We have a rental firm that lends spraying kit to growers by the day, and they want a crop-spraying multirotor with a 10 litre tank. Plan on 200 a year. Renters land hard, fold it badly and put it away wet, so reckon with a level 3 g landing on a full tank, pesticide and fertiliser on everything, and a hose-down each evening. Blades will get broken. Their yard should be able to change one in five minutes with hex keys.

Folded, with spray gear and blades still on, it has to fit a van rack that takes a 1.05 m circle and 0.7 m of height. One person should open it in the field in about two minutes, with no tools and no loose pieces. Two people lift it, so 20 kg at most with the battery in and the tank empty. With a full tank it should lift twice its own weight and hover for eight minutes on one battery. It should wet a strip about 3 m wide from 2 m up and empty the tank within three minutes. They already own the packs and chargers, so it must take those: 12 cells, 44.4 V, 16 Ah, 190 x 130 x 76 mm, 4.2 kg.

We want to sell at 7,000 euros, so parts and labour have to stay under 3,500. We have our own assembly benches, lathes, mills and a printer. Around us are the usual suppliers: casting, sheet metal, plastics moulding of every kind, extrusion, rubber, composites, cutting and routing, springs, plating and electronics.

The designer's answer:

**What the van and the field ask**

I budget 15.9 kg dry with the battery, so 25.9 kg full. That is an estimate and may grow by 2 kg, so I size the rotors for 28 kg, or 275 N. The worst cases are:

- Full lift: I take 116 N on each arm, a little above the 108 N I expect from the blades.
- A 3 g landing: 25.9 x 9.81 x 3 / 4 = 190 N on each leg, or 206 N if it grows to 28 kg. If one skid took it all, both would double.
- Folded arms on a tilted machine, which must not swing about.

**Arms that close into a ring**

| Choice | Taken | Weighed | Why it loses |
|---|---|---|---|
| Rotors | six, 642 mm discs | four | The same disc area needs 786 mm discs. With the same gaps and hinges that leaves 235 mm of arm outside the hinge, and the 364 mm blades overhang it when folded. One stopped rotor also brings a four down. |
| Fold | sideways, upright pin | downward, level pin | Lift would press the flanges together, which spares the latch, but the nozzles would swing in under the tank to about 90 mm from the centre, among the hoses. |
| Spray | nozzles under four pods | a boom | A boom as wide as the 1.37 m between the outer nozzles misses the 1.05 m circle and needs a fold of its own. |

Rotor axes stand 702 mm out, which leaves 60 mm between neighbouring discs. The hinges are at 363 mm. Each arm folds 117 degrees, and its rotor axis then stands 424 mm from the centre. The blades fold back along their own arm, 292 mm of blade on 339 mm of arm.

**Lift and the folding blades**

Hover at 28 kg takes 46 N and about 1.25 N m per rotor at 4,000 rpm. The direct-drive motor is rated at 1.6 N m and peaks at 3 N m, where I estimate 108 N at 6,200 rpm. There is no reducer. Two 698 bearings carry the shaft, and a lip in the stator carrier takes the thrust.

At full speed each blade pulls with an estimated 2,700 N. Under its 10 x 10 mm bush that is 27 MPa, but at the eye's edge about 65 MPa. Damp PA6-GF30 has yet to prove that it bears this over many starts: blades must be spun above full speed before release, and the eye thickened if they fail. The blade turns on an 8 mm post. Standing alone, the post would see 2,700 x 6.5 / 50 = 350 MPa at its root. A bridge over both posts takes at least a quarter of the pull, which brings this to about 180 MPa. Two M4 screws free the bridge and both blades. A blade must match its partner's moment to 0.2%, so we sort them into pairs on the bench, and a spare pair of each hand comes in the box with each machine.

**A latch with nothing to lose**

A threaded sleeve over the joint would be cheap, but it takes many turns with muddy hands and can be left half done. I use flat flanges, two hooks and a sprung cross pin. Swing the arm out and it snaps shut; press the button to release it. A 6-degree slope on the hooks draws the flanges tight, and a groove on the button shows when the pin is home.

Lift bends the joint with 116 N x 0.339 m = 39 N m. I estimate 610 N on the lower hook, to be pull-tested. The halves are 7075-T6.

A folded arm on a machine tilted 45 degrees pulls round its pin with about 2.0 N m. An arm that grows with the machine pulls 2.0 x 17.9 / 15.9 = 2.3 N m. Two bronze pads brake it. Disc springs nested in twos would press each pad with 550 N and hold only 2.2 N m. Nested in threes they press with 870 N and hold 2.2 x 870 / 550 = 3.5 N m, which a hand at the pod still turns with about 10 N. That spares a strap, which somebody would have to stow clear of the blades.

**Arm tubes and hub**

The tubes are 30 x 26 mm. Bending is worst where they leave the root clamp: 116 x 539 / 1,155 = 54 MPa. I choose carbon-reinforced phenolic laminate, whose strength and fatigue limit we still need from the supplier. Aluminium arms, legs and skids of the same sizes would add about 1 kg. Inner and outer tubes are the same 264 mm piece. Each root clamp has two rings 58 mm apart, screwed between plates 40 mm apart.

**Tank, legs and spray line**

The tank hangs between the legs on four clamps and eight M4 screws. Blind inserts leave its wall closed. The battery slides onto a tray on top, under the shell. Legs lean 21.5 degrees to a 594 mm track. If the ground gives no grip and the tank no help, a 3 g landing bends a leg at its socket with 190 N x 157 mm = 30 N m, or 64 MPa. On one skid it is 60 N m and 128 MPa; if the tube can't bear that, the legs need a thicker wall.

Liquid passes a filler basket, a sump strainer, a flow meter and a bought diaphragm pump rated at 5 litres a minute. At 3 bar that flow needs 25 W; the pump's 0.15 N m at 3,000 rpm gives 47 W. A tee and two Y pieces feed 6 mm hoses under the two side and two front arms.

**Power and leads**

The pack feeds a distribution board in the hub through an anti-spark plug. Each arm carries a power lead and a pulse lead through its tubes and across the hinge. Both lie as loose coils, which take up the length that opening the arm gives back. The speed controller sits on a finned cover under each motor.

**Pieces and processes at 200 a year**

Cost settles the large plastics. Injection tools for both shell halves, at an assumed 40,000 euros, would add 200 euros to each machine in the first year. Formed sheet needs only cheap moulds.

| Piece | Material | Process and what it asks |
|---|---|---|
| Canopy, lower shell | ASA | vacuum formed; 3 degrees of draft, holes drilled afterwards |
| Tank | HDPE | rotationally moulded; rounded edges, welded bosses |
| Filler neck, outlet boss | HDPE | turned, spin-welded |
| Filler cap | PP | moulded plain, thread cut on the lathe |
| Plates, deck, tray | phenolic laminate | routed; flat |
| Arms, legs, skids, nozzle rods | phenolic laminate | sawn from stock tube |
| Hinge halves, blade holder, bridge | 7075-T6 | milled |
| Root clamps, leg sockets, pods | 6061-T6 | milled; slits a saw can reach |
| Bell, stator carrier | 6061-T6 | turned; seats cut in one chucking |
| Rotor shaft | stainless 303 | turned, journal ground |
| Blades, skid tees | PA6-GF30 | injection moulded; seats reamed, since draft spoils a fit |
| Hose clips | PA6 | injection moulded |
| Drag pads | phosphor bronze | turned |
| Collars, bushes | EPDM | compression moulded |

Stators, magnets, controllers, avionics, pump, meter, nozzles, fittings and bearings are bought.

**Building and mending**

1. Build each motor and pod, then the hinge, tubes and harness as one arm.
2. Fit the distribution board, power module and bus hub to the bottom plate, lay in six arms and close the top plate.
3. Add the lower shell, the legs and the dressed tank.
4. Run the hoses, then fit the avionics, canopy, blades and battery.

Three screws free the canopy, which comes up and then a little sideways, past the antenna's edge.

**Check against the brief**

| Target | Verdict |
|---|---|
| 10 litres | Met; about 12.8 to the brim |
| 1.05 m circle, 0.7 m high | Met; 0.93 m and 0.62 m |
| 20 kg empty | To be weighed; 15.9 estimated, 18 if it grows |
| Twice its weight in lift | To be tested; 6 x 108 / 275 = 2.4 |
| Eight minutes | To be tested; 80% of 16 Ah at 80 A is 9.6 |
| 3 m strip | To be tested |
| Empty in three minutes | To be tested; two at the pump's rating |
| 3 g landing | To be drop-tested |
| Two minutes to open, no tools, no loose pieces | No tools or loose pieces: met. Time to be tested |
| Blade in five minutes | To be timed; two screws free both blades, and a matched pair of spares replaces them |
| Spray and hose-down | To be tested; seals in the seam and at the openings. Fertiliser can crack stressed brass and 7075-T6, so soak inserts, hinges and blade holders under load; any that crack need another alloy |
| Their battery | Size and voltage met; plug and peak current, about 300 A, to be checked on their packs |
| 3,500 euros | Not costed; pieces and bench hours must be priced before release. Formed shells, stock tube and shared pieces serve it |

Weak spots I accept, save the weight, forced arms and the missing stop:

- Full, it weighs more than 25 kg, where some countries draw a line for licensing. This stays open: we must ask the rental firm where it will fly and what licences its renters hold.
- The latch slope moves the pin ten times as far as a hook face strays, so those faces are held to 0.04 mm either way.
- Each folded pod stands beside the next hinge, so the whole ring must be eased open a little before any arm goes straight. Renters may force one out of turn; we have to try what that does to hinges, pods and hoses.
- Folded arms have open tube ends. Water that ran through to the hub would pass the electronics, so a rubber bush round the leads closes each tube's hub end. What runs in goes back out at the hinge, but for up to 1 mm that stays behind the hinge's narrower bore. Two drains in the shell's floor let out what still seeps in.
- A stop that can be reached safely is missed. There is no stop button. The pilot disarms by radio or pulls the main plug. Turning blades bar the way to that plug, so a separate radio stop must cut the pulses to all six speed controllers. Its receiver, its place in the hub and the switching of six pulse leads have to be worked out. It needs a guard against a press in flight, and losing its own signal must not stop the rotors. The model that follows doesn't have it.

Next:

1. Before release: work out the radio stop, add it and try it, and the loss of its signal, without blades.
2. Before release: tilt and hose a folded machine.

design.py (build123d, millimetres) builds the pieces and their assembly, and ends with product, the parts list, where each made piece names the folder of its shop programs. Its other words: bodies: what moves as one, the first standing still; joins: how the copies of a body hold; joints: a tree, each at 0 in the pose drawn; stops: copies that meet at the end of a range; springs: their two ends; cables: drawn only; order: each copy with the way it comes from, and how far; show: about six seconds of the product at work; carries: the load of its use; yearly: how many are made in a year; spec: the ratings, loads, sizes and flows of such a product; drives: what moves each axis; tools: tool points with their payload; balances: it walks, flies, swims or balances; tolerances: datums, sizes and fits that matter, by piece. Part 1 of 4:

FILE: design.py
"""Folding six-rotor crop sprayer with a 10 litre tank, folded for transport. The nose points to -y."""
import math
from collections import defaultdict, namedtuple
from contextlib import contextmanager
from functools import cache

from build123d import *


# ---------------------------------------------------------------- layout
ARM_Z = 476  # arms' centre line above the ground
ARMS = 6
SPRAY_ARMS = (0, 3, 4, 5)  # the side and front arms
ROTOR_R = 702  # rotor axis from the centre, arm open
HINGE_R = 363  # the faces of the hinge's flanges
FOLD = 117
TUBE_PLAY = 0.06  # the tubes are sold ground, so much under their sockets
ARM_D, ARM_WALL = 30, 2
LEG_D, LEG_WALL = 20, 2
LEG_LEAN, LEG_Y = 21.5, 80
TRACK, SKID_LENGTH = 594, 570
SLEEVE_D, SLEEVE_LENGTH = 34, 112

X, Y, Z = Vector(1, 0, 0), Vector(0, 1, 0), Vector(0, 0, 1)
ON_FLOOR = (Align.CENTER, Align.CENTER, Align.MIN)
PITCH = {2: 0.4, 2.5: 0.45, 3: 0.5, 4: 0.7, 5: 0.8, 6: 1, 10: 1, 16: 1.5}  # M10 and M16 are fine threads
CLEAR = {2.5: 2.9, 3: 3.4, 4: 4.5}
LEAD_IN = 0.4
GRIP = 0.6  # rubber and foam are so much smaller than their tube, or larger than their hole

# A hole starts at "at" and runs along "way". kind: drill, flat (flat bottom), ream, bore, tap (through) or blind tap.
Drilling = namedtuple("Drilling", "at way d depth kind", defaults=["drill"])


def sin(degrees):
    return math.sin(math.radians(degrees))


def cos(degrees):
    return math.cos(math.radians(degrees))


def tan(degrees):
    return math.tan(math.radians(degrees))


def polar(radius, degrees):
    return radius * cos(degrees), radius * sin(degrees)


def point(frame, at):
    return (frame * Pos(Vector(at))).position


def heading(frame, way):
    return (point(frame, way) - frame.position).normalized()


def both_sides(half):
    """A closed outline from its half at +x."""
    return [*half, *[(-x, y) for x, y in reversed(half)]]


def corners(x, y):
    return [(x, y), (-x, y), (-x, -y), (x, -y)]


def rod(at, way, d, length, mode=Mode.ADD):
    add(Solid.make_cylinder(d / 2, length, Plane(at, z_dir=way)), mode=mode)


def block(xs, ys, zs, mode=Mode.ADD):
    low, high = zip(sorted(xs), sorted(ys), sorted(zs))
    add(Solid.make_box(*(Vector(high) - Vector(low)), Plane(low)), mode=mode)


def turned(profile, at=(0, 0, 0), way=Z, mode=Mode.ADD):
    """Revolves a profile of (radius, height) about an axis."""
    section = Face(Wire.make_polygon([(r, 0, h) for r, h in profile]))
    add(Plane(at, z_dir=way) * Solid.revolve(section, 360, Axis.Z), mode=mode)


def lead_in(at, way, d):
    turned([(0, 0), (d / 2 + LEAD_IN, 0), (d / 2 - LEAD_IN, 2 * LEAD_IN), (0, 2 * LEAD_IN)], at, way, Mode.SUBTRACT)


def drill(holes):
    """Cuts the holes; under a blind thread the core hole runs on."""
    def bit(hole, d, depth):
        return Solid.make_cylinder(d / 2, depth + 0.01, Plane(Vector(hole.at) - hole.way * 0.01, z_dir=hole.way))

    cores = [bit(h, h.d - PITCH[h.d], h.depth + 2 * PITCH[h.d]) for h in holes if h.kind == "blind tap"]
    add([bit(h, h.d, h.depth) for h in holes] + cores, mode=Mode.SUBTRACT)


def down(points, top, d, depth, kind="drill"):
    return [Drilling((x, y, top), -Z, d, depth, kind) for x, y in points]


def up(points, bottom, d, depth, kind="drill"):
    return [Drilling((x, y, bottom), Z, d, depth, kind) for x, y in points]


def inset(points, by):
    """An anticlockwise outline with each side moved inward."""
    result = []
    for before, here, after in zip([points[-1], *points], points, [*points[1:], points[0]]):
        a, b = (Z.cross(Vector(q) - Vector(p)).normalized() for p, q in ((before, here), (here, after)))
        result.append(tuple(Vector(here) + (a + b) * by / (1 + a.dot(b)))[:2])
    return result


def rounded(points, radius, z=0):
    face = Face(Wire.make_polygon([(x, y, z) for x, y in points]))
    return face.fillet_2d(radius, face.vertices()) if radius else face


def hexagon(across, z, height, mode=Mode.ADD):
    extrude(rounded([polar(across / 2 / cos(30), 60 * k) for k in range(6)], 0, z), height, mode=mode)


def near(shape, points):
    return [shape.vertices().sort_by_distance((x, y, 0))[0] for x, y in points]


# ---------------------------------------------------------------- canopy and lower shell
SHELL_WALL, SHELL_DRAFT, SHELL_CORNER, SHELL_EDGE, SEAM_GAP = 1.9, 3, 12, 5, 0.4
COLLAR_R = (179, 200, 200, 179, 179, 179)  # the facet that each arm passes, at the seam
NOSE_Y, TAIL_Y = -189, 192


def on_facet(arm, across):
    return tuple(Vector(COLLAR_R[arm], across).rotate(Axis.Z, arm * 360 / ARMS))[:2]


SHELL_HALF = [(40, NOSE_Y), on_facet(5, -28), on_facet(5, 64), (152, -88), on_facet(0, -32), on_facet(0, 55),
              (158, 106), on_facet(1, -48), (COLLAR_R[1] / cos(60) - TAIL_Y * tan(60), TAIL_Y)]
SHELL_PLAN = both_sides(SHELL_HALF)
CROWN_Y = 6
LOBE_HEIGHT, CROWN_ACROSS, CROWN_ALONG = 64, 440, 720  # the canopy's crown and its two radii
CHANNEL_HEIGHT, CHANNEL_HALF, CHANNEL_BOW = 55, 60, 1200  # the channel between the lobes narrows to both ends
BANK_WIDTH, BANK_R = 15, 8
BELLY_DEPTH, LEDGE_DEPTH, LEDGE_X, LEDGE_Y = 60, 34.5, 88, 100  # the flanks are stepped up for the legs
LEDGE_FLARE, BELLY_EDGE = 20, 7
COLLAR_HOLE = 36


def shell_walls(wall, height):
    """The drafted prism of the shell's plan, from the seam up or down."""
    with BuildPart() as walls:
        loft([rounded(inset(SHELL_PLAN, wall + abs(z) * tan(SHELL_DRAFT)), 0, z) for z in (0, height)], ruled=True)
        fillet([e for e in walls.edges() if abs((e @ 0).Z - (e @ 1).Z) > 1], SHELL_CORNER - wall / 2)
    return walls.part


def far_rim(body):
    """The edges where the walls end, away from the seam."""
    at_seam = lambda shape: any(abs(v.Z) < 1 for v in shape.vertices())
    return [e for f in body.faces() if at_seam(f) for e in f.edges() if not at_seam(e)]


def roof_section(y, wall):
    """Across the canopy: a lobe, its crest, the bank, its foot, the channel's floor, and the same again."""
    run = y - CROWN_Y
    drop = run ** 2 / (2 * CROWN_ALONG)
    bank = CHANNEL_HALF - run ** 2 / (2 * CHANNEL_BOW)
    under = lambda height, x: height - drop - x ** 2 / (2 * CROWN_ACROSS)
    crest = Vector(bank + BANK_WIDTH, y, under(LOBE_HEIGHT, bank + BANK_WIDTH) - BANK_R)
    foot = Vector(bank, y, under(CHANNEL_HEIGHT, bank) + BANK_R)
    span = crest - foot
    slope = math.degrees(math.atan2(span.Z, span.X) + math.asin(2 * BANK_R / span.length))
    normal = lambda degrees: Vector(-sin(degrees), 0, cos(degrees))
    lean = lambda x: -math.degrees(x / CROWN_ACROSS)
    hollow = [foot - normal(a) * (BANK_R + wall) for a in (lean(foot.X), slope / 2, slope)]
    ridge = [crest + normal(a) * (BANK_R - wall) for a in (slope, slope / 2, lean(crest.X))]
    rim = Vector(195, y, under(LOBE_HEIGHT, 195)) - normal(lean(195)) * wall
    flip = lambda p: Vector(-p.X, p.Y, p.Z)
    half = [Edge.make_three_point_arc(*hollow), Edge.make_line(hollow[2], ridge[0]), Edge.make_three_point_arc(*ridge),
            Edge.make_tangent_arc(ridge[2], normal(lean(crest.X) - 90), rim), Edge.make_line(rim, (rim.X, y, -30))]
    floor = Edge.make_tangent_arc(hollow[0], normal(lean(foot.X) + 90), flip(hollow[0]))
    return Face(Wire([floor, *half, Edge.make_line((rim.X, y, -30), (-rim.X, y, -30)), *[e.mirror(Plane.YZ) for e in reversed(half)]]))


@cache
def canopy_body(wall=0):
    with BuildPart() as body:
        loft([roof_section(CROWN_Y + run, wall) for run in (-205, 0, 205)])
        add(shell_walls(wall, LOBE_HEIGHT + 5), mode=Mode.INTERSECT)
        fillet(far_rim(body.part), SHELL_EDGE - wall)
    return body.part


@cache
def belly_body(wall=0):
    ledge = [(LEDGE_X, -LEDGE_Y), (250, -LEDGE_Y), (250, LEDGE_Y), (LEDGE_X, LEDGE_Y)]
    with BuildPart() as step:
        flares = [(drop, wall * tan(45 - LEDGE_FLARE / 2) + drop * tan(LEDGE_FLARE)) for drop in (0, BELLY_DEPTH - LEDGE_DEPTH + 5)]
        loft([rounded(inset(ledge, -flare), SHELL_CORNER + flare, wall - LEDGE_DEPTH - drop) for drop, flare in flares], ruled=True)
        fillet(step.faces().sort_by(Axis.Z)[-1].edges(), SHELL_EDGE + wall)
    with BuildPart() as body:
        block((-300, 300), (-250, 250), (wall - BELLY_DEPTH, 10))
        add([step.part, step.part.mirror(Plane.YZ)], mode=Mode.SUBTRACT)
        fillet([e for w in body.faces().sort_by(Axis.Z)[0].inner_wires() for e in w.edges()], SHELL_CORNER - wall)
        add(shell_walls(wall, -BELLY_DEPTH - 5), mode=Mode.INTERSECT)
        fillet(far_rim(body.part), BELLY_EDGE - wall)
    return body.part


ARM_OPENINGS = [Drilling(Vector(polar(r + 3, k * 360 / ARMS)), -Vector(polar(1, k * 360 / ARMS)), COLLAR_HOLE, 10, "flat")
                for k, r in enumerate(COLLAR_R)]
BRACKET_PLACES = [Pos(COLLAR_R[0], 41), Pos(0, TAIL_Y) * Rot(0, 0, 90), Pos(-COLLAR_R[3], 41) * Rot(0, 0, 180)]
CANOPY_WALL = Plane((0, 0, 0), x_dir=Y, z_dir=(cos(SHELL_DRAFT), 0, sin(SHELL_DRAFT)))
CANOPY_SCREW_Z = 10
CANOPY_SCREWS = [Drilling(point(place * CANOPY_WALL.location, (0, CANOPY_SCREW_Z, 0)), heading(place, -CANOPY_WALL.z_dir), CLEAR[3], 5)
                 for place in BRACKET_PLACES]
LEAD_Y, LEAD_HOLE = 28, 6  # the antenna's and the aerials' leads pass in the seam, so that the canopy lifts off them
SEAM_LEADS = [Drilling((side * COLLAR_R[0], y, 0), X * -side, LEAD_HOLE, 5, "flat") for side, y in ((1, -LEAD_Y), (1, LEAD_Y), (-1, LEAD_Y))]
CANOPY_HOLES = ARM_OPENINGS + CANOPY_SCREWS + SEAM_LEADS

SHELL_POSTS = corners(144, 38)
CAMERA_DROP, CAMERA_SCREW = 24, 22
NOSE = Plane((0, NOSE_Y + CAMERA_DROP * tan(SHELL_DRAFT), -CAMERA_DROP), x_dir=X, z_dir=(0, -cos(SHELL_DRAFT), -sin(SHELL_DRAFT)))
SHELL_SCREWS = up(SHELL_POSTS, -LEDGE_DEPTH, CLEAR[3], 4)
GROMMETS, GROMMET_HOLE = [(0, 20), (30, -150)], 36  # main leads; pump and sensor leads; their plugs pass the bare holes
DRAINS, DRAIN_D = [(0, -170), (0, 170)], 6  # they let out what seeps in past the seals and bushes
CAMERA_HOLE = 8  # it passes the lead's plug
CAMERA_SEAL = (16, CAMERA_HOLE, 2.5)  # foam, squeezed between the camera and the nose, closes it
SHELL_HOLES = [*ARM_OPENINGS, *SEAM_LEADS, *SHELL_SCREWS, *up(GROMMETS, -BELLY_DEPTH, GROMMET_HOLE, 4, "flat"), *up(DRAINS, -BELLY_DEPTH, DRAIN_D, 4, "flat"),
               *[Drilling(NOSE.from_local_coords((x, 0, 0)), -NOSE.z_dir, d, 5) for x, d in ((-CAMERA_SCREW, CLEAR[3]), (0, CAMERA_HOLE), (CAMERA_SCREW, CLEAR[3]))]]
LEG_WINDOWS, LEG_WINDOW = corners(122, LEG_Y), (50, 30, 6)


@cache
def make_canopy():
    with BuildPart() as canopy:
        add(canopy_body() - canopy_body(SHELL_WALL))
        split(bisect_by=Plane.XY.offset(SEAM_GAP / 2))
        drill(CANOPY_HOLES)
    return canopy.part


@cache
def make_lower_shell():
    with BuildPart() as shell:
        add(belly_body() - belly_body(SHELL_WALL))
        split(bisect_by=Plane.XY.offset(-SEAM_GAP / 2), keep=Keep.BOTTOM)
        drill(SHELL_HOLES)
        with BuildSketch(Plane.XY.offset(-LEDGE_DEPTH - 2)):
            with Locations(LEG_WINDOWS):
                RectangleRounded(*LEG_WINDOW)
        extrude(amount=8, mode=Mode.SUBTRACT)
    return shell.part


SEAM_SEAL_T, SEAM_SEAL_FOOT, SEAM_SEAL_LAP = 1.2, 6, 4  # stuck inside the lower rim; the canopy's leaning wall slides over its thicker lap
SEAM_GROMMET = (LEAD_HOLE, 1.25, 2.5)  # hole, wall, groove
SEAM_SEALS = ("Left rear seal", "Tail seal", "Right rear seal", "Right front seal", "Nose seal", "Left front seal")


@cache
def make_seam_seal(name):
    """A length of strip from one arm's collar to the next, notched for the leads' grommets."""
    arm = SEAM_SEALS.index(name)
    with BuildPart() as seal:
        for height, proud in ((-SEAM_SEAL_FOOT, 0), (SEAM_SEAL_LAP, GRIP / 2)):
            add(shell_walls(SHELL_WALL - proud, height) - shell_walls(SHELL_WALL + SEAM_SEAL_T, height))
        extrude(rounded([(0, 0), polar(300, arm * 360 / ARMS), polar(300, (arm + 1) * 360 / ARMS)], 0), 2 * SEAM_SEAL_FOOT, both=True, mode=Mode.INTERSECT)
        for holes, width in ((ARM_OPENINGS, COLLAR_HOLE), (SEAM_LEADS, LEAD_HOLE + 2 * SEAM_GROMMET[1])):
            with BuildSketch(*[Plane(hole.at, x_dir=Z, z_dir=hole.way) for hole in holes]):
                SlotCenterPoint((SEAM_SEAL_LAP, 0), (0, 0), width)
            extrude(amount=10, mode=Mode.SUBTRACT)
    return seal.part


COLLAR_PROFILE = [((ARM_D - GRIP) / 2, -5.5), (20, -5.5), (20, -3.2), (COLLAR_HOLE / 2, -3.2), (COLLAR_HOLE / 2, 0), (23.5, 0), (23.5, 2.8), ((ARM_D - GRIP) / 2, 2.8)]


@cache
def make_arm_collar():
    with BuildPart() as collar:
        turned(COLLAR_PROFILE)
        fillet(collar.faces().sort_by(Axis.Z)[-1].outer_wire().edges(), 2)
    return collar.part


# ---------------------------------------------------------------- tank
TANK_WALL, TANK_EDGE = 3, 9
TANK_TOP, TANK_KEEL, TANK_REAR = 312, 150, 165
TANK_GAP = 18  # from a leg's axis to the flank, which leans with the legs
SKID_Z = SLEEVE_D / 2
LEG_OUT = Vector(cos(LEG_LEAN), 0, sin(LEG_LEAN))
PUMP_SLOPE = Plane((0, 65, 212), x_dir=X, z_dir=(0, sin(32), -cos(32)))
TANK_FACETS = [  # a point and the outward normal of each facet at +x
    (Vector(TRACK / 2, 0, SKID_Z) - LEG_OUT * TANK_GAP, LEG_OUT),  # flank
    ((184, 0, 248), (0.62, 0, -0.78)),  # bilge
    ((115, 0, 192), (0.52, 0, -0.85)),  # bottom
    ((0, -158, TANK_TOP), (0, -0.99, 0.14)),  # front
    ((0, -178, 190), (0, -0.96, -0.28)),  # forefoot
    ((183, -108, 250), (0.72, -0.69, 0.05)),  # front corner
    ((183, 108, 250), (0.66, 0.75, 0)),  # rear corner
    (PUMP_SLOPE.origin, PUMP_SLOPE.z_dir)]
FILLER_LEAN = 12
FILLER = Plane((0, -246, 318), x_dir=X, z_dir=(0, -sin(FILLER_LEAN), cos(FILLER_LEAN)))
SNOUT_WIDTH, SNOUT_BOW, SNOUT_BLEND, CHIN_Z = 134, 110, 3, 176
RIBS, RIB_D, RIB_LENGTH = [(-228.5, 202), (-222, 194.5), (-215.5, 187)], 15, 108
SNOUT_PROFILE = [(-140, 295), *[tuple(FILLER.from_local_coords((0, y, 0)))[1:] for y in (68, -80)],
                 (-323, 292), (-270, 268), (-238, 204), (-214, CHIN_Z), (-125, CHIN_Z)]
NECK_D, NECK_HEIGHT, NECK_PITCH, NECK_THREAD = 116, 22, 3, 1.6  # the thread's pitch and depth
NECK_BORE, NECK_DISH, FILLER_HOLE = 94, 3, 86  # the neck is spin-welded into a dish, whose ledge carries the basket
SUMP = Plane((0, -68, TANK_KEEL), x_dir=X, z_dir=-FILLER.z_dir)
SUMP_D, SUMP_HEIGHT = 40, 18
GROOVES, GROOVE_PITCH, GROOVE_WIDTH, GROOVE_DEPTH, GROOVE_LENGTH = 5, 44, 22, 4, 270


@cache
def tank_core():
    """The hull's facets, before its edges are rounded."""
    with BuildPart() as core:
        block((0, 250), (-250, TANK_REAR - TANK_EDGE), (TANK_KEEL + TANK_EDGE, TANK_TOP - TANK_EDGE))
        for point, normal in TANK_FACETS:
            split(bisect_by=Plane(point, z_dir=normal).offset(-TANK_EDGE), keep=Keep.BOTTOM)
        mirror(about=Plane.YZ)
    return core.part


@cache
def tank_body(wall=0):
    with BuildPart() as hull:
        add(tank_core())
        offset(amount=TANK_EDGE - wall)
    with BuildPart() as snout:
        extrude(Plane.YZ * rounded(inset(SNOUT_PROFILE, wall), 0), SNOUT_WIDTH / 2 - wall, both=True)
        with BuildSketch(FILLER):
            with Locations((0, -70)):
                Rectangle(SNOUT_WIDTH + 10, 90)
            with Locations((0, SNOUT_BOW - SNOUT_WIDTH / 2)):
                Circle(SNOUT_BOW - wall, mode=Mode.SUBTRACT)
        extrude(amount=-150, mode=Mode.SUBTRACT)
        fillet(snout.edges(), TANK_EDGE - wall)
    with BuildPart() as groove:
        loft([rounded(corners(GROOVE_WIDTH / 2 + 0.4 * wall + rise, GROOVE_LENGTH / 2 + 0.4 * wall + rise), 9 + rise, TANK_TOP - wall + rise)
              for rise in (-GROOVE_DEPTH, 1)], ruled=True)
    with BuildPart() as body:
        add(hull.part)
        add(snout.part)
        fillet(body.edges(Select.NEW), SNOUT_BLEND + wall)
        with GridLocations(GROOVE_PITCH, 0, GROOVES, 1):
            add(groove.part, mode=Mode.SUBTRACT)
        floor = NECK_BORE / 2 + 0.4 * wall
        turned([(0, -NECK_DISH - wall), (floor, -NECK_DISH - wall), (floor + NECK_DISH + 1, 1 - wall), (0, 1 - wall)], FILLER.origin, FILLER.z_dir, Mode.SUBTRACT)
        for y, z in RIBS:
            rod((wall - RIB_LENGTH / 2, y, z), X, RIB_D - 2 * wall, RIB_LENGTH - 2 * wall)
        turned([(0, -10), (SUMP_D / 2 + 3 - wall, -10), (SUMP_D / 2 - 0.9 * wall, SUMP_HEIGHT - wall), (0, SUMP_HEIGHT - wall)], SUMP.origin, SUMP.z_dir)
        fillet(body.edges(Select.NEW), 2 + wall)
    return body.part


def leg_frame(side, y, along=0):
    """z runs up the leg from the skid's axis, and x outward."""
    return Pos(0, y) * Rot(0, 0, 90 - 90 * side) * Pos(TRACK / 2, 0, SKID_Z) * Rot(0, -LEG_LEAN, 0) * Pos(0, 0, along)


# Blind polythene bosses, each moulded round a brass insert M4, are spin-welded into the wall, which is then whole again.
# A landing at 3 g puts under 2 MPa on the weld under each flange
INSERT_HOLE, INSERT_FLANGE_D, INSERT_FLANGE, INSERT_DEPTH = 12, 18, 2, 11
INSERT_D, INSERT_LENGTH, INSERT_WAIST, INSERT_GROOVE = 8, 11, 5.5, (4, 7)
INSERT_PROFILE = [(0, -INSERT_LENGTH), (INSERT_D / 2, -INSERT_LENGTH), (INSERT_D / 2, -INSERT_GROOVE[1]), (INSERT_WAIST / 2, -INSERT_GROOVE[1]),
                  (INSERT_WAIST / 2, -INSERT_GROOVE[0]), (INSERT_D / 2, -INSERT_GROOVE[0]), (INSERT_D / 2, 0), (0, 0)]
TANK_CLAMP_AT, TANK_CLAMP_SCREW = 284, 19.5
BATTERY_Y, TRAY_SCREW = 75.5, (108, 45)
TRAY_SCREWS = [(x, BATTERY_Y + y) for x, y in corners(*TRAY_SCREW)]
PUMP_SCREWS = corners(33, 22)
CHIN_SCREWS = [(-20, -189), (20, -189)]
TANK_INSERTS = [*[Drilling(point(leg_frame(side, y, TANK_CLAMP_AT), (-TANK_GAP, beside, 0)), heading(leg_frame(side, y), -X), INSERT_HOLE, 2 * TANK_WALL)
                  for side, y in corners(1, LEG_Y) for beside in (-TANK_CLAMP_SCREW, TANK_CLAMP_SCREW)],
                *down(TRAY_SCREWS, TANK_TOP, INSERT_HOLE, 2 * TANK_WALL), *up(CHIN_SCREWS, CHIN_Z, INSERT_HOLE, 2 * TANK_WALL),
                *[Drilling(PUMP_SLOPE.from_local_coords((x, y, 0)), -PUMP_SLOPE.z_dir, INSERT_HOLE, 2 * TANK_WALL) for x, y in PUMP_SCREWS]]
SUMP_HOLE = 20
TANK_HOLES = [*TANK_INSERTS, Drilling(SUMP.offset(SUMP_HEIGHT).origin, -SUMP.z_dir, SUMP_HOLE, 6)]


@cache
def make_tank():
    with BuildPart() as tank:
        add(tank_body() - tank_body(TANK_WALL))
        rod(FILLER.origin, -FILLER.z_dir, FILLER_HOLE, NECK_DISH + 2 * TANK_WALL, Mode.SUBTRACT)
        drill(TANK_HOLES)
    return tank.part


NECK_PILOT = [(NECK_BORE / 2 + 0.9, 1 - NECK_DISH), (NECK_BORE / 2 + NECK_DISH - 0.1, 0)]
BEAD_LAND, BEAD_HEIGHT = 0.8, 1  # a hand's 200 N sink the rim's bead into the gasket
NECK_RIM = NECK_HEIGHT - BEAD_HEIGHT
THREAD_TOP = 12  # a plain pilot above it centres the cap, which is on or off in under three turns
NECK_OUTSIDE = [(NECK_BORE / 2 + BEAD_LAND, NECK_HEIGHT), (NECK_BORE / 2 + BEAD_LAND + BEAD_HEIGHT, NECK_RIM),
                (NECK_D / 2 - 3, NECK_RIM), (NECK_D / 2 - 2, NECK_RIM - 1), (NECK_D / 2 - 2, THREAD_TOP + 2), (NECK_D / 2, THREAD_TOP), (NECK_D / 2, 0)]


@cache
def make_filler_neck():
    with BuildPart() as neck:
        turned([(NECK_BORE / 2, NECK_HEIGHT), *NECK_OUTSIDE, *reversed(NECK_PILOT), (NECK_BORE / 2, NECK_PILOT[0][1])])
    return neck.part


CAP_RELIEF, CAP_RELIEF_END, CAP_RELIEF_D = 12, 0.2, NECK_D + 0.4  # the gasket snaps in here, behind the thread
GASKET_T, GASKET_SQUEEZE = 2, 0.3  # 40 Shore A
CAP_D, CAP_SKIRT, CAP_TOP, CAP_RIBS = 121, 20, 2.5, 20
CAP_DIMPLE_R, CAP_DIMPLE = 17, 0.4
VENT_AT, VENT_D, VENT_STRAP, VENT_TURN = (-32, 11), 14, 47, 157
BREATHER = 2  # air follows the liquid while the stopper is in


@cache
def filler_cap_blank():
    """z = 0 is the face that presses the gasket."""
    with BuildPart() as cap:
        with BuildSketch(Plane.XY.offset(-CAP_SKIRT)):
            Circle(CAP_D / 2)
        extrude(amount=CAP_SKIRT + CAP_TOP + 1, taper=1)
        fillet(cap.edges().sort_by(Axis.Z)[-1], 1.5)
        turned([(0, CAP_TOP - CAP_DIMPLE), (CAP_DIMPLE_R - 1, CAP_TOP - CAP_DIMPLE), (CAP_DIMPLE_R, CAP_TOP),
                (53, CAP_TOP), (55, CAP_TOP + 2), (0, CAP_TOP + 2)], mode=Mode.SUBTRACT)
        with BuildSketch(Plane.XY.offset(-CAP_SKIRT)):
            with PolarLocations(CAP_D / 2, CAP_RIBS):
                RectangleRounded(3.6, 7, 1.2)
        extrude(amount=CAP_SKIRT - 2, taper=1.5)
        turned([(0, 0), (NECK_D / 2 - NECK_THREAD - 0.3, 0), (NECK_D / 2 - NECK_THREAD - 0.1, -CAP_SKIRT), (0, -CAP_SKIRT)], mode=Mode.SUBTRACT)
        drill(up([VENT_AT], 0, VENT_D, CAP_TOP))
    return cap.part


@cache
def make_filler_cap():
    r = NECK_D / 2
    with BuildPart() as cap:
        add(filler_cap_blank())
        turned([(0, -CAP_RELIEF_END), (CAP_RELIEF_D / 2, -CAP_RELIEF_END), (CAP_RELIEF_D / 2, -CAP_RELIEF), (r, -CAP_RELIEF), (r, -CAP_SKIRT), (0, -CAP_SKIRT)],
               mode=Mode.SUBTRACT)
    return cap.part


@cache
def make_vent_plug():
    with BuildPart() as plug:
        with BuildSketch():
            with Locations((0, 0), (VENT_STRAP, 0)):
                Circle(10)
            with Locations((VENT_STRAP / 2 + 8, 0)):
                SlotOverall(VENT_STRAP + 16, 6)
        extrude(amount=2)
        turned([(0, 0), (VENT_D / 2, 0), (VENT_D / 2, -CAP_TOP), (VENT_D / 2 + 0.6, -CAP_TOP), (VENT_D / 2 - 0.4, -5), (0, -5)])
        turned([(0, 2), (9, 2), (8.5, 5), (5.2, 5), (5, 9), (4, 10), (0, 10)], (VENT_STRAP, 0, 0))
        drill([*down([(0, 0)], 2, 10, 7), *up([(VENT_STRAP, 0)], 0, 6, 7), *up([(VENT_STRAP, 0)], 0, BREATHER, 10)])
    return plug.part


def ring(outside, bore, height):
    with BuildPart() as part:
        with BuildSketch():
            Circle(outside / 2)
            Circle(bore / 2, mode=Mode.SUBTRACT)
        extrude(amount=height)
    return part.part


def ground_tube(size, wall, length):
    return ring(size - TUBE_PLAY, size - TUBE_PLAY - 2 * wall, length)


@cache
def make_filler_gasket():
    return ring(NECK_D + GRIP, NECK_BORE - 6, GASKET_T)


PORT_D, PORT_PITCH = 13.16, 1.337  # G1/4 port for the elbow
BOSS_D, BOSS_HEIGHT = 32, 10
PORT_RING, PORT_RECESS_D, PORT_RECESS = (13, 2), 18.6, 1.5  # the elbow squeezes its O-ring by a quarter
BOSS_PILOT = [(SUMP_HOLE / 2 - 0.6, -TANK_WALL), (SUMP_HOLE / 2 - 0.1, 0.5 - TANK_WALL), (SUMP_HOLE / 2 - 0.1, 0), (BOSS_D / 2, 0)]


@cache
def make_outlet_boss():
    with BuildPart() as boss:
        turned([(PORT_D / 2, -TANK_WALL), *BOSS_PILOT, (BOSS_D / 2, BOSS_HEIGHT), (PORT_D / 2, BOSS_HEIGHT)])
        rod((0, 0, BOSS_HEIGHT), -Z, PORT_RECESS_D, PORT_RECESS, Mode.SUBTRACT)
    return boss.part


# ---------------------------------------------------------------- blades (pivot at the origin, tip along +x)
BLADE_PIVOT, BLADE_TOE = 29, 3.5  # from the rotor's axis; how far the folded blades lean together
# At full speed a blade pulls with 2,700 N: 27 MPa under its bush, 24 MPa across the eye and about 65 MPa at the eye's edge.
ROOT_R, ROOT_T, POST_D = 10.5, 10, 8
BLADE_BUSH_D, EYE_CORE = 10, 9.6
ROOT_CORING = [((8, 0), (25, 1)), ((5, 6.5), (22, 7)), ((5, -6.5), (20, -6))]  # slots in the underside, which run with the pull
CORING_WIDTH, CORING_FLOOR = 2.5, 0.5
BLADE_EYE = down([(0, 0)], ROOT_T / 2, BLADE_BUSH_D - 0.03, ROOT_T + 2, "ream")
PILLAR_AT, PILLAR_D = 14, 8
ROOT_FLARE = 90 - BLADE_TOE - math.degrees(math.asin((ROOT_R + PILLAR_D / 2) / (BLADE_PIVOT - PILLAR_AT)))
ROOT_LENGTH = 10
ROOT_HALF = ROOT_R / cos(ROOT_FLARE) + ROOT_LENGTH * tan(ROOT_FLARE)
BLADE_ROWS = [  # x, leading edge, trailing edge, pitch, thickness, land at the edges
    (ROOT_LENGTH - 1, 11.5, -11.5, 0, 9.4, 7.4), (20, 15, -21, 6, 7.2, 3.6), (34, 19, -30, 11, 5.2, 1.5),
    (55, 21, -34, 14.5, 4.3, 1), (85, 21, -34, 14.5, 4, 1), (125, 20, -31, 12, 3.6, 1), (170, 18, -26, 10, 3.1, 0.9),
    (215, 15, -21, 8, 2.6, 0.9), (255, 12, -16, 7, 2.1, 0.9), (280, 9, -13, 6.5, 1.8, 0.9), (292, 3, -10, 6, 1.3, 0.9)]
CAMBER_FROM = 30


def aerofoil(x, lead, trail, pitch, thickness, land):
    def skin(side, share):
        spots = [(lead + (trail - lead) * along, rise) for along, rise in ((0, 0), (0.1, 0.7), (0.3, 1), (0.65, 0.7), (1, 0))]
        return [Vector(x, y, y * tan(pitch) + side * (land / 2 + (thickness - land) * share * rise)) for y, rise in spots]

    back, belly = skin(1, 0.85 if x > CAMBER_FROM else 0.5), skin(-1, 0.15 if x > CAMBER_FROM else 0.5)
    curves = [Edge.make_spline(points, parameters=[0, 0.15, 0.35, 0.67, 1]) for points in (back, belly)]
    return Face(Wire([curves[0], Edge.make_line(back[-1], belly[-1]), curves[1], Edge.make_line(belly[0], back[0])]))


@cache
def blade_blank(hand):
    """As moulded; hand 1 turns anticlockwise."""
    with BuildPart() as blade:
        with BuildSketch():
            with BuildLine():
                heel = ThreePointArc(polar(ROOT_R, 90 + ROOT_FLARE), (-ROOT_R, 0), polar(ROOT_R, -90 - ROOT_FLARE))
                Polyline(heel @ 1, (ROOT_LENGTH, -ROOT_HALF), (ROOT_LENGTH, ROOT_HALF), heel @ 0)
            make_face()
        extrude(amount=ROOT_T / 2, both=True, taper=1)
        loft([aerofoil(*row) for row in BLADE_ROWS])
        Hole(EYE_CORE / 2)
        with BuildSketch(Plane.XY.offset(CORING_FLOOR)):
            for start, end in ROOT_CORING:
                SlotCenterPoint((Vector(start) + Vector(end)) / 2, end, CORING_WIDTH)
        extrude(amount=-ROOT_T, taper=-1, mode=Mode.SUBTRACT)
        if hand < 0:
            mirror(about=Plane.XZ, mode=Mode.REPLACE)
    return blade.part


@cache
def make_blade_ccw():
    with BuildPart() as blade:
        add(blade_blank(1))
        drill(BLADE_EYE)
    return blade.part


@cache
def make_blade_cw():
    with BuildPart() as blade:
        add(blade_blank(-1))
        drill(BLADE_EYE)
    return blade.part


# ---------------------------------------------------------------- centre frame (z = 0 is the arms' centre line)
PLATE_T, PLATE_GAP = 2.5, 40
CLAMP_R, CLAMP_LENGTH, CLAMP_WIDTH, CLAMP_T = 129, 68, 48, 10  # two rings, whose waist carries the shear between the plates
CLAMP_WAIST, CLAMP_SCREWS, SLIT = (35, 18), corners((CLAMP_LENGTH - CLAMP_T) / 2, 19.5), 1.5
ARM_TUBE_LENGTH, TUBE_STOP = 264, 13  # each tube ends so far from the hinge's faces
CLOCK_D, CLOCK_END = 2.5, 14  # a screw enters the tube so far from its end, at the root and at the pod, and sets the rotor upright
TUBE_ROOT, CLAMP_LIP = HINGE_R - TUBE_STOP - ARM_TUBE_LENGTH, 3  # the clamp's waist runs on to a lip, on which the tube stops
ROOT_CLOCKS = [polar(TUBE_ROOT + CLOCK_END, k * 360 / ARMS) for k in range(ARMS)]
BOARD_APOTHEM, BOARD_T, BOARD_POST = 50, 2, 15
BOARD_SCREWS = [polar(48, a) for a in (30, 150, 210, 330)]
BOARD_Z = BOARD_POST - PLATE_GAP / 2
MAIN_PADS = [(GROMMETS[0][0] + x, GROMMETS[0][1]) for x in (-12, 12)]
GLAND_D, GLAND_THREAD, GLAND_HEIGHT = 12, 8, 18  # M12 x 1.5 glands take the pull off the main leads' pads
MAIN_PAD_HOLE, ARM_PLUG_PINS = 4.6, BOARD_APOTHEM - 13
SMALL_PLUGS = [(-9, -20), (9, -20)]  # power module, pump
DECK_SIZE, DECK_T, DECK_POST, DECK_SCREWS, DECK_SLOT_X = (124, 140), 2, 8, corners(52, 62), 48
LEG_TOP = (ARM_Z - PLATE_GAP / 2 - PLATE_T - SKID_Z) / cos(LEG_LEAN)  # up the leg, to the bottom plate
LEG_TOP_X = TRACK / 2 - LEG_TOP * sin(LEG_LEAN)
SOCKET_SCREWS = [(3, 0), (-19, -5), (-19, 5)]
CLAMP_PINCHES, CLAMP_ANCHORS = ([tuple(Vector(CLAMP_R + x, y).rotate(Axis.Z, k * 360 / ARMS))[:2] for k in range(ARMS) for x, y in pair]
                                for pair in (CLAMP_SCREWS[:2], CLAMP_SCREWS[2:]))
CLAMP_BOLTS = CLAMP_PINCHES + CLAMP_ANCHORS
LEG_SCREWS = [(side * (LEG_TOP_X + dx), y + dy) for side, y in corners(1, LEG_Y) for dx, dy in SOCKET_SCREWS]
BRACKET_T, BRACKET_WIDTH, BRACKET_FOOT, BRACKET_SCREW = 2, 14, 27, 21
BRACKET_SCREWS = [tuple(point(place, (-BRACKET_SCREW, 0, 0)))[:2] for place in BRACKET_PLACES]
BOTTOM_PLATE_HOLES = down(CLAMP_BOLTS + LEG_SCREWS + BOARD_SCREWS + SHELL_POSTS, PLATE_T, CLEAR[3], PLATE_T)
TOP_PLATE_HOLES = [*down(CLAMP_BOLTS + DECK_SCREWS + BRACKET_SCREWS, PLATE_T, CLEAR[3], PLATE_T), *down(ROOT_CLOCKS, PLATE_T, CLEAR[CLOCK_D], PLATE_T)]
DECK_HOLES = down(DECK_SCREWS, DECK_T, CLEAR[3], DECK_T)
ROOT_CLAMP_HOLES = [Drilling((CLAMP_LENGTH / 2, 0, 0), -X, ARM_D, CLAMP_R + CLAMP_LENGTH / 2 - TUBE_ROOT, "bore"),
                    Drilling((TUBE_ROOT - CLAMP_R, 0, 0), -X, ARM_D - 2 * ARM_WALL, CLAMP_LIP + 0.5, "flat"),
                    *down([(TUBE_ROOT + CLOCK_END - CLAMP_R, 0)], PLATE_GAP / 2, CLOCK_D, (PLATE_GAP - ARM_D) / 2 + 0.5, "tap"),
                    *down(CLAMP_SCREWS[:2], PLATE_GAP / 2, CLEAR[3], (PLATE_GAP - CLAMP_WAIST[1]) / 2 - SLIT),
                    *down(CLAMP_SCREWS[:2], CLAMP_WAIST[1] / 2, 3, 8, "blind tap"), *down(CLAMP_SCREWS[2:], PLATE_GAP / 2, 3, 7, "blind tap"),
                    *up(CLAMP_SCREWS, -PLATE_GAP / 2, 3, 7, "blind tap")]


@cache
def make_bottom_plate():
    with BuildPart() as plate:
        with BuildSketch():
            add(rounded(inset(SHELL_PLAN, 11), 8))
            with Locations(MAIN_PADS):
                Circle(GLAND_D / 2 + 0.15, mode=Mode.SUBTRACT)
            with Locations((0, -72), (0, -156), (0, 72)):
                RectangleRounded(40, 22, 8, mode=Mode.SUBTRACT)
            with PolarLocations(CLAMP_R, ARMS):
                RectangleRounded(32, 26, 8, mode=Mode.SUBTRACT)
        extrude(amount=PLATE_T)
        drill(BOTTOM_PLATE_HOLES)
    return plate.part


@cache
def make_top_plate():
    tip = CLAMP_R + CLAMP_LENGTH / 2 + 3
    lobe = lambda degrees: [tuple(Vector(tip, y).rotate(Axis.Z, degrees))[:2] for y in (-27, 27)]
    with BuildPart() as plate:
        with BuildSketch():
            add(rounded(both_sides([(22, -125), *lobe(-60), (94, -56), (tip, -27), (tip, 52), (94, 58), *lobe(60), (14, TAIL_Y - 13)]), 6))
            Circle(66, mode=Mode.SUBTRACT)
        extrude(amount=PLATE_T)
        drill(TOP_PLATE_HOLES)
    return plate.part


@cache
def make_deck():
    with BuildPart() as deck:
        with BuildSketch():
            RectangleRounded(*DECK_SIZE, 8)
            with GridLocations(2 * DECK_SLOT_X, 0, 2, 1):
                SlotOverall(96, 16, rotation=90, mode=Mode.SUBTRACT)
            with GridLocations(0, 112, 1, 2):
                SlotOverall(60, 14, mode=Mode.SUBTRACT)
        extrude(amount=DECK_T)
        drill(DECK_HOLES)
    return deck.part


@cache
def make_root_clamp():
    (width, height), between = CLAMP_WAIST, CLAMP_LENGTH - 2 * CLAMP_T
    tail = CLAMP_R - CLAMP_LENGTH / 2 - TUBE_ROOT + CLAMP_LIP
    with BuildPart() as clamp:
        with BuildSketch():
            Rectangle(CLAMP_LENGTH, CLAMP_WIDTH)
            with GridLocations(0, width + 20, 1, 2):
                RectangleRounded(between, 20, 6.4, mode=Mode.SUBTRACT)
        extrude(amount=PLATE_GAP / 2, both=True)
        for side in (-1, 1):
            block((-between / 2, between / 2), (-CLAMP_WIDTH, CLAMP_WIDTH), (side * height / 2, side * PLATE_GAP), Mode.SUBTRACT)
        with BuildSketch():
            with Locations((-CLAMP_LENGTH / 2, 0)):
                Rectangle(tail, CLAMP_WIDTH, align=(Align.MAX, Align.CENTER))
                with GridLocations(0, width + 20, 1, 2):
                    RectangleRounded(between, 20, 6.4, align=(Align.MAX, Align.CENTER), mode=Mode.SUBTRACT)
        extrude(amount=height / 2, both=True)
        block((-CLAMP_LENGTH, CLAMP_LENGTH), (0, CLAMP_WIDTH), (height / 2, height / 2 + SLIT), Mode.SUBTRACT)
        lead_in((CLAMP_LENGTH / 2, 0, 0), -X, ARM_D)
        drill(ROOT_CLAMP_HOLES)
    return clamp.part


def angle_bracket(corner, foot, flange, width, bend):
    """The foot lies along -x under the corner's level; the flange is bent down from it. Sizes run to the outer corner."""
    along, inward = Vector(polar(1, -bend)), Vector(polar(BRACKET_T, -bend - 90))
    outer = Vector(corner)
    inner = outer + Vector(-BRACKET_T * tan(bend / 2), -BRACKET_T)
    with BuildSketch(Plane.XZ) as section:
        Polygon(outer, outer - X * foot, outer - X * foot - Y * BRACKET_T, inner, outer + along * flange + inward, outer + along * flange, align=None)
        fillet(near(section, [tuple(outer)[:2]]), 2 * BRACKET_T)
        fillet(near(section, [tuple(inner)[:2]]), BRACKET_T)
    extrude(section.sketch, width / 2, both=True)


BRACKET_CORNER = (-SHELL_WALL - PLATE_GAP / 2 * tan(SHELL_DRAFT), PLATE_GAP / 2)
CANOPY_BRACKET = (BRACKET_CORNER, BRACKET_FOOT, 15.5, BRACKET_WIDTH, 90 - SHELL_DRAFT)
CLINCH_HOLE = 4.2  # self-clinching nuts M3
CANOPY_BRACKET_HOLES = [*down([(-BRACKET_SCREW, 0)], PLATE_GAP / 2, CLINCH_HOLE, BRACKET_T),
                        Drilling(CANOPY_WALL.from_local_coords((0, CANOPY_SCREW_Z, -SHELL_WALL)), -CANOPY_WALL.z_dir, CLINCH_HOLE, BRACKET_T)]


@cache
def make_canopy_bracket():
    with BuildPart() as bracket:
        angle_bracket(*CANOPY_BRACKET)
        drill(CANOPY_BRACKET_HOLES)
    return bracket.part


# ---------------------------------------------------------------- arm hinge (origin on the tube's axis, where the flanges meet)
FLANGE_T, FLANGE_HEIGHT, FLANGE_END, FLANGE_CORNER = 11, 38, -39, 3
PIN = (FLANGE_T / 2, 33)
PIN_D, PIN_LENGTH, PIN_SEAT = 6, 32, 16.4
KNUCKLE_HEIGHT, HINGE_WASHER, LUG_PLAY, LUG_END = 20, 1, 0.2, 40.5
LUG_Z, KNUCKLE_R = (KNUCKLE_HEIGHT + LUG_PLAY) / 2 + HINGE_WASHER, FLANGE_T / 2 - LUG_PLAY
# Two bronze pads on disc springs, 870 N each, brake the knuckle with 3.5 N m: a folded arm stays put up to 45 degrees of tilt
DRAG_D, DRAG_LENGTH, DRAG_Z = 10, 5, (-6, 6)
DRAG_PAD_D, DRAG_PAD_T, DRAG_GUIDE = 8, 2.6, (3, 4.3)
DRAG_SPRING_FREE, DRAG_SPRING_SET = 5.1, 4.7  # 0.4 of a turn of the screw past touching
SOCKET_D, SOCKET_END, CABLE_BORE, CABLE_MOUTH = 35, 58, 24, 2  # the harness slides over the bore's rounded mouth
EAR_Y, EAR_HALF, PINCH_Y, PINCH_SEAT, PINCH_X = 25.5, 5.5, 21.5, 5, (42, 52)
SLIT_SAW, SLIT_Y, SLIT_RUN = 36, 31, 20
CLOCK_SCREW = 30  # it enters the tube
# The latch: two hooks of the outer flange catch an upright pin, which the button carries and whose ends bear in slots of the inner flange.
LATCH_X, LATCH_Y, LATCH_TRAVEL, LATCH_HOME = -4.4, -28, 5, 1  # the pin at rest; locked
DOWEL_D, DOWEL_LENGTH, DOWEL_PLAY = 4, 36, 0.1
LATCH_POCKET_Y, LATCH_POCKET_HEIGHT, LATCH_POCKET_DEPTH, LATCH_CORNER = (-36.5, -20.5), 29, 9.9, 2.1
HOOK_Z, HOOK_BACK, HOOK_SHANK, HOOK_LENGTH = (6.5, 13.5), (-36, -34.5), -30.2, 9.6  # the back leans, as the hook comes in on an arc
HOOK_BARB, HOOK_SLOPE, HOOK_RAMP = 2.5, 6, 2.7
LATCH_BAND = 0.04  # plus or minus, from the flanges' faces
LATCH_D, LATCH_FLOOR, SPRING_SEAT = 7, 15, 3  # along the plunger, from the pin
SPRING_D, SPRING_WIRE, SPRING_FREE = 5, 0.6, 15.5


def pinch_holes(points):
    return [*down(points, 9, 6, 9 - PINCH_SEAT, "flat"), *down(points, PINCH_SEAT, CLEAR[3], PINCH_SEAT),
            *down(points, -SLIT / 2, 3, EAR_HALF, "tap")]


def socket_holes(side):
    return [Drilling((side * SOCKET_END, 0, 0), X * -side, ARM_D, SOCKET_END - TUBE_STOP, "bore"),
            Drilling((0, 0, 0), X * side, CABLE_BORE, TUBE_STOP + 1, "flat"),
            *pinch_holes([(side * x, PINCH_Y) for x in PINCH_X]), *down([(side * CLOCK_SCREW, 0)], SOCKET_D / 2, CLOCK_D, 3, "tap")]


def from_both_flanks(at, d, floor, kind):
    top = FLANGE_HEIGHT / 2
    return [*down([at], top, d, top - floor, kind), *up([at], -top, d, top - floor, kind)]


INNER_HINGE_HOLES = [*socket_holes(-1), *from_both_flanks(PIN, 8.4, PIN_SEAT, "flat"), *down([PIN], PIN_SEAT, PIN_D, 2 * PIN_SEAT, "ream"),
                     *[Drilling((-FLANGE_T, PIN[1], z), X, DRAG_D, DRAG_LENGTH, "blind tap") for z in DRAG_Z],
                     *[Drilling((-FLANGE_T, PIN[1], z), X, DRAG_PAD_D + 0.2, FLANGE_T) for z in DRAG_Z],
                     Drilling((LATCH_X, FLANGE_END, 0), Y, LATCH_D, LATCH_Y + LATCH_FLOOR - FLANGE_END, "flat")]
OUTER_HINGE_HOLES = [*socket_holes(1), *down([PIN], KNUCKLE_HEIGHT / 2, PIN_D, KNUCKLE_HEIGHT, "ream")]


def slit(x, y, side):
    """The saw's cut, from the mouth of a socket at x."""
    with BuildSketch() as cut:
        with Locations((x, y)):
            SlotCenterPoint((0, 0), (side * SLIT_RUN, 0), SLIT_SAW)
    extrude(cut.sketch, SLIT / 2, both=True, mode=Mode.SUBTRACT)


def hinge_socket(side):
    with BuildPart() as socket:
        with BuildSketch(Plane.YZ.offset(side * FLANGE_T)) as section:
            Circle(SOCKET_D / 2)
            Rectangle(EAR_Y, 2 * EAR_HALF, align=(Align.MIN, Align.CENTER))
            fillet(near(section, [(SOCKET_D / 2, EAR_HALF), (SOCKET_D / 2, -EAR_HALF)]), 6.5)
            fillet(section.vertices().group_by(Axis.X)[-1], 1)
        extrude(amount=side * (SOCKET_END - FLANGE_T))
        with BuildSketch():
            with Locations((side * (FLANGE_T + 12.5), SOCKET_D / 2 + 10.5)):
                RectangleRounded(25, 20, 4.5)
        extrude(amount=SOCKET_D / 2, both=True, mode=Mode.SUBTRACT)
        slit(side * SOCKET_END, SLIT_Y, side)
        lead_in((side * SOCKET_END, 0, 0), X * -side, ARM_D)
    return socket.part


FLANGE_POCKET = 7
LATCH_SLOT_AT, LATCH_SLOT = (LATCH_X - DOWEL_PLAY / 2, LATCH_Y + LATCH_TRAVEL / 2), (LATCH_TRAVEL + DOWEL_D, DOWEL_D + DOWEL_PLAY)


def hinge_flange(side, end):
    """The flange with its socket; it runs from FLANGE_END to end."""
    mouth = CABLE_BORE / 2
    with BuildPart() as flange:
        with BuildSketch(Plane.YZ) as outline:
            with Locations((FLANGE_END, 0)):
                Rectangle(end - FLANGE_END, FLANGE_HEIGHT, align=(Align.MIN, Align.CENTER))
            fillet(outline.vertices().group_by(Axis.X)[0], FLANGE_CORNER)
            Circle(mouth, mode=Mode.SUBTRACT)
        extrude(amount=side * FLANGE_T)
        fillet(flange.faces().sort_by(Axis.X, reverse=side < 0)[0].inner_wires()[0].edges(), CABLE_MOUTH)
        with BuildSketch(Plane.YZ):
            with Locations((19.5, 0)):
                RectangleRounded(10, 31, 4.5)
        extrude(amount=side * FLANGE_POCKET, mode=Mode.SUBTRACT)
        add(hinge_socket(side))
    return flange.part


@cache
def make_inner_hinge():
    radius, (x, y) = FLANGE_T / 2, PIN
    reach = radius + LUG_PLAY  # the heel stops the fold against the outer flange
    heel = (LUG_END - y - reach * sin(FOLD - 90)) / cos(FOLD - 90)
    on_heel = lambda run: Vector(PIN) + Vector(reach, run).rotate(Axis.Z, FOLD - 90)
    with BuildPart() as hinge:
        with BuildSketch(Plane.XY.offset(LUG_Z), Plane.XY.offset(-FLANGE_HEIGHT / 2)):
            with BuildLine():
                eye = CenterArc(PIN, radius, -90, FOLD - 8)
                Polyline(eye @ 1, on_heel(1), on_heel(heel), (0, LUG_END), (0, y - radius), eye @ 0)
            make_face()
        extrude(amount=FLANGE_HEIGHT / 2 - LUG_Z, dir=Z)
        add(hinge_flange(-1, LUG_END))
        with BuildSketch(Plane.YZ):
            with Locations((sum(LATCH_POCKET_Y) / 2, 0)):
                RectangleRounded(LATCH_POCKET_Y[1] - LATCH_POCKET_Y[0], LATCH_POCKET_HEIGHT, LATCH_CORNER)
        extrude(amount=-LATCH_POCKET_DEPTH, mode=Mode.SUBTRACT)
        with BuildSketch():
            with Locations(LATCH_SLOT_AT):
                SlotOverall(*LATCH_SLOT, rotation=90)
        extrude(amount=FLANGE_HEIGHT, both=True, mode=Mode.SUBTRACT)
        drill(INNER_HINGE_HOLES)
    return hinge.part

@cache
def make_outer_hinge():
    shoulder, tip = PIN[1] - FLANGE_T / 2 - LUG_PLAY, LATCH_Y + HOOK_BARB
    on_slope = lambda y: (LATCH_X - DOWEL_D / 2 / cos(HOOK_SLOPE) - (y - LATCH_Y - LATCH_HOME) * tan(HOOK_SLOPE), y)
    with BuildPart() as hinge:
        with BuildSketch():
            with BuildLine():
                eye = CenterArc(PIN, KNUCKLE_R, 2, 176)
                Polyline(eye @ 1, (LUG_PLAY, PIN[1] - DRAG_PAD_D / 2), (0, shoulder), (FLANGE_T, shoulder), eye @ 0)
            make_face()
        extrude(amount=KNUCKLE_HEIGHT / 2, both=True)
        add(hinge_flange(1, shoulder))
        with BuildSketch(Plane.XY.offset(HOOK_Z[0]), Plane.XY.offset(-HOOK_Z[1])) as hook:
            Polygon((1, HOOK_BACK[0]), (1, tip), (0, tip), (0, HOOK_SHANK), on_slope(HOOK_SHANK), on_slope(tip), (HOOK_RAMP - HOOK_LENGTH, tip),
                    (-HOOK_LENGTH, tip - HOOK_RAMP), (-HOOK_LENGTH, HOOK_BACK[1]), (0, HOOK_BACK[0]), align=None)
            fillet(near(hook, [(0, HOOK_SHANK), on_slope(HOOK_SHANK)]), LATCH_CORNER)
        extrude(amount=HOOK_Z[1] - HOOK_Z[0], dir=Z)
        drill(OUTER_HINGE_HOLES)
    return hinge.part


PLUNGER_R, BUTTON_OUT, PLUNGER_TAIL = LATCH_D / 2 - 0.08, 11, 9.5
BUTTON_END = FLANGE_END - BUTTON_OUT - LATCH_Y
PLUNGER_PROFILE = [(PLUNGER_R - LEAD_IN, PLUNGER_TAIL), (PLUNGER_R, PLUNGER_TAIL - LEAD_IN), (PLUNGER_R, BUTTON_END + 1), (PLUNGER_R - 1, BUTTON_END)]
LOCK_MARK_AT, LOCK_MARK = FLANGE_END - LATCH_Y - LATCH_HOME, (0.4, 1.5)  # a groove, depth and width, that shows only when the pin is home
PLUNGER_HOLES = [Drilling((0, -LATCH_D / 2, 0), Y, DOWEL_D - 0.02, LATCH_D + 2, "ream")]
SPRING_POCKET = SPRING_D + 0.2
DRAG_PAD_PROFILE = [(DRAG_GUIDE[0] / 2, DRAG_PAD_T + DRAG_GUIDE[1]), (DRAG_GUIDE[0] / 2, DRAG_PAD_T), (DRAG_PAD_D / 2, DRAG_PAD_T), (DRAG_PAD_D / 2, 0)]


@cache
def make_latch_plunger():
    depth, width = LOCK_MARK
    with BuildPart() as plunger:
        turned([(0, PLUNGER_TAIL), *PLUNGER_PROFILE, (0, BUTTON_END)])
        with Locations((0, 0, LOCK_MARK_AT - width)):
            add(ring(2 * LATCH_D, 2 * (PLUNGER_R - depth), width), mode=Mode.SUBTRACT)
        rod((0, 0, SPRING_SEAT), Z, SPRING_POCKET, PLUNGER_TAIL, Mode.SUBTRACT)
        drill(PLUNGER_HOLES)
    return plunger.part


@cache
def make_drag_pad():
    with BuildPart() as pad:
        turned([(0, DRAG_PAD_PROFILE[0][1]), *DRAG_PAD_PROFILE, (0, 0)])
    return pad.part


@cache
def make_latch_spring():
    return ring(SPRING_D, SPRING_D - 2 * SPRING_WIRE, LATCH_FLOOR - SPRING_SEAT)


ARM_TUBE_HOLES = [Drilling((side * ARM_D / 2, 0, along), X * -side, CLOCK_D + 0.1, 4)
                  for side, along in ((1, CLOCK_SCREW - TUBE_STOP), (1, ARM_TUBE_LENGTH - CLOCK_END), (-1, ARM_TUBE_LENGTH - CLOCK_END))]


@cache
def make_arm_tube():
    with BuildPart() as tube:
        add(ground_tube(ARM_D, ARM_WALL, ARM_TUBE_LENGTH))
        drill(ARM_TUBE_HOLES)
    return tube.part


HOSE_D, HOSE_DROP, CLIP_WIDTH, CLIP_NECK, CLIP_SCREW = 6, 36, 8, 7, 24
CLIP_AT = (-111, 129)  # from the hinge
HOSE_CLIP_HOLES = [Drilling((CLIP_SCREW, -CLIP_NECK / 2, 0), Y, CLEAR[3], CLIP_NECK)]


@cache
def hose_clip_blank():
    with BuildPart() as clip:
        with BuildSketch():
            Circle(ARM_D / 2 + 2)
            Rectangle(HOSE_DROP, CLIP_NECK, align=(Align.MIN, Align.CENTER))
            with Locations((HOSE_DROP, 0)):
                Circle(HOSE_D / 2 + 2.3)
        extrude(amount=CLIP_WIDTH / 2, both=True, taper=0.6)
        with BuildSketch():
            Circle(ARM_D / 2)
            Rectangle(HOSE_DROP, 2, align=(Align.MIN, Align.CENTER))
            with Locations((HOSE_DROP, 0)):
                Circle(HOSE_D / 2 + 0.3)
        extrude(amount=CLIP_WIDTH / 2 + 1, both=True, taper=-0.6, mode=Mode.SUBTRACT)
    return clip.part


@cache
def make_hose_clip():
    with BuildPart() as clip:
        add(hose_clip_blank())
        drill(HOSE_CLIP_HOLES)
    return clip.part


# ---------------------------------------------------------------- motor pod (origin where the rotor's axis meets the tube's)
POD_D, POD_TOP, POD_BOTTOM, POD_CEILING, POD_WALL = 78, 10, -12, 6.5, 2.5
POD_MOUTH, POD_NECK, POD_HALF = -107, -40, 18  # the tube's socket
POD_SHOULDER, POD_SPINE, POD_ROUND = 14, 9, 12
POD_NOSE, POD_NOSE_HALF, POD_BROW = 49, 21, 8
GILLS, GILL_WIDTH, GILL_FLOOR, GILL_ROOF, GILL_ROOT = 13, 2.2, 9, -10, 13.5  # a row over and under each flank
FIN_PITCH, FIN_T, FIN_HEIGHT, COVER_T = 4.8, 1.5, 6.5, 2.5
LAMP_X, LAMP_GROOVE = 43.5, 7  # the lamp lead's groove also drains the pod, whose controller is potted
COVER_SCREWS = corners(16.8, 29)
CARRIER_SCREWS = [polar(16.8, a) for a in (0, 120, 240)]
PHASE_HOLES, PHASE_HOLE_D, PHASE_LEAD = [polar(25, a) for a in (-15, 0, 15)], 4.5, 2.5
BEARING_BORE, BEARING_D, BEARING_WIDTH = 8, 19, 6  # ball bearing 698
BEARING_Z, BEARING_LIP, SPIGOT_D = (8, 26), 16.5, 23
SPIGOT_RELIEF = 0.2  # under the carrier's spigot, so that only its flange seats
SPIGOT_FLOOR = BEARING_Z[0] - SPIGOT_RELIEF
STATOR_D, STATOR_Z, STATOR_HEIGHT, STATOR_BORE, STATOR_SEAT = 62, 18, 15, 24, 21
MAGNET_RING_D, AIR_GAP = 72, 0.5
BELL_D, BELL_BOTTOM, BELL_TOP, BELL_DISC = 75, 11, 42, 3
BELL_GROOVES, BELL_GROOVE = (35.5, 38.5), (0.6, 1.5)  # depth, width
# A fan under the bell's crown draws air in under the skirt, up between the coils, and out by slots in the lower groove's floor
VENTS, VENT_SAW, VENT_PATH, VENT_SWEEP = 6, 20, 44.5, 28
FAN_VANES, FAN_VANE, FAN_HUB, FAN_SCREWS = 12, (34.5, 2, 1.8), (39.5, 29, 4), [(-17.5, 0), (17.5, 0)]
HOLDER_SCREWS = corners(7.5, 7.5)
ROD_X, ROD_D, ROD_WALL, ROD_FLANGE = -19, 18, 1.5, 36
ROD_SCREWS = [polar(14.5, a) for a in (0, 90, 180, 270)]
TUBE_END = TUBE_STOP + ARM_TUBE_LENGTH - (ROTOR_R - HINGE_R)
BUSH_X, BUSH_Z, BUSH_D, BUSH_LENGTH = -43, -1, 18, 5  # it seals the harness's way into the pod
HARNESS = [(8, 2, -2), (2, -5, 2)]  # power and pulse leads: diameter, and y and z in the bush
ROOT_BUSH_LENGTH, ROOT_LEAD_Z = 8, (0, 6)  # it closes the tube's hub end; the heights at which the same leads pass it
POD_PINCH = [(POD_MOUTH + x, -PINCH_Y) for x in (6, 16)]
POD_CLOCK = [(TUBE_END - CLOCK_END, 0)]
POD_BASE_HOLES = [Drilling((POD_MOUTH, 0, 0), X, ARM_D, TUBE_END - POD_MOUTH, "bore"), *up(POD_CLOCK, -POD_HALF, CLOCK_D, 3.5, "tap"),
                  Drilling((TUBE_END, 0, 0), X, ARM_D - 2 * ARM_WALL, BUSH_X - TUBE_END, "flat"),
                  Drilling((BUSH_X, 0, BUSH_Z), X, BUSH_D, 11, "flat"), *pinch_holes(POD_PINCH),
                  *down([(0, 0)], POD_TOP, SPIGOT_D, POD_TOP - SPIGOT_FLOOR, "bore"), *down([(0, 0)], SPIGOT_FLOOR, BEARING_LIP, 2, "flat"),
                  *down(CARRIER_SCREWS, POD_TOP, CLEAR[3], 4), *down(PHASE_HOLES, POD_TOP, PHASE_HOLE_D, 4),
                  *up(COVER_SCREWS, POD_BOTTOM, 3, 7.5, "blind tap")]
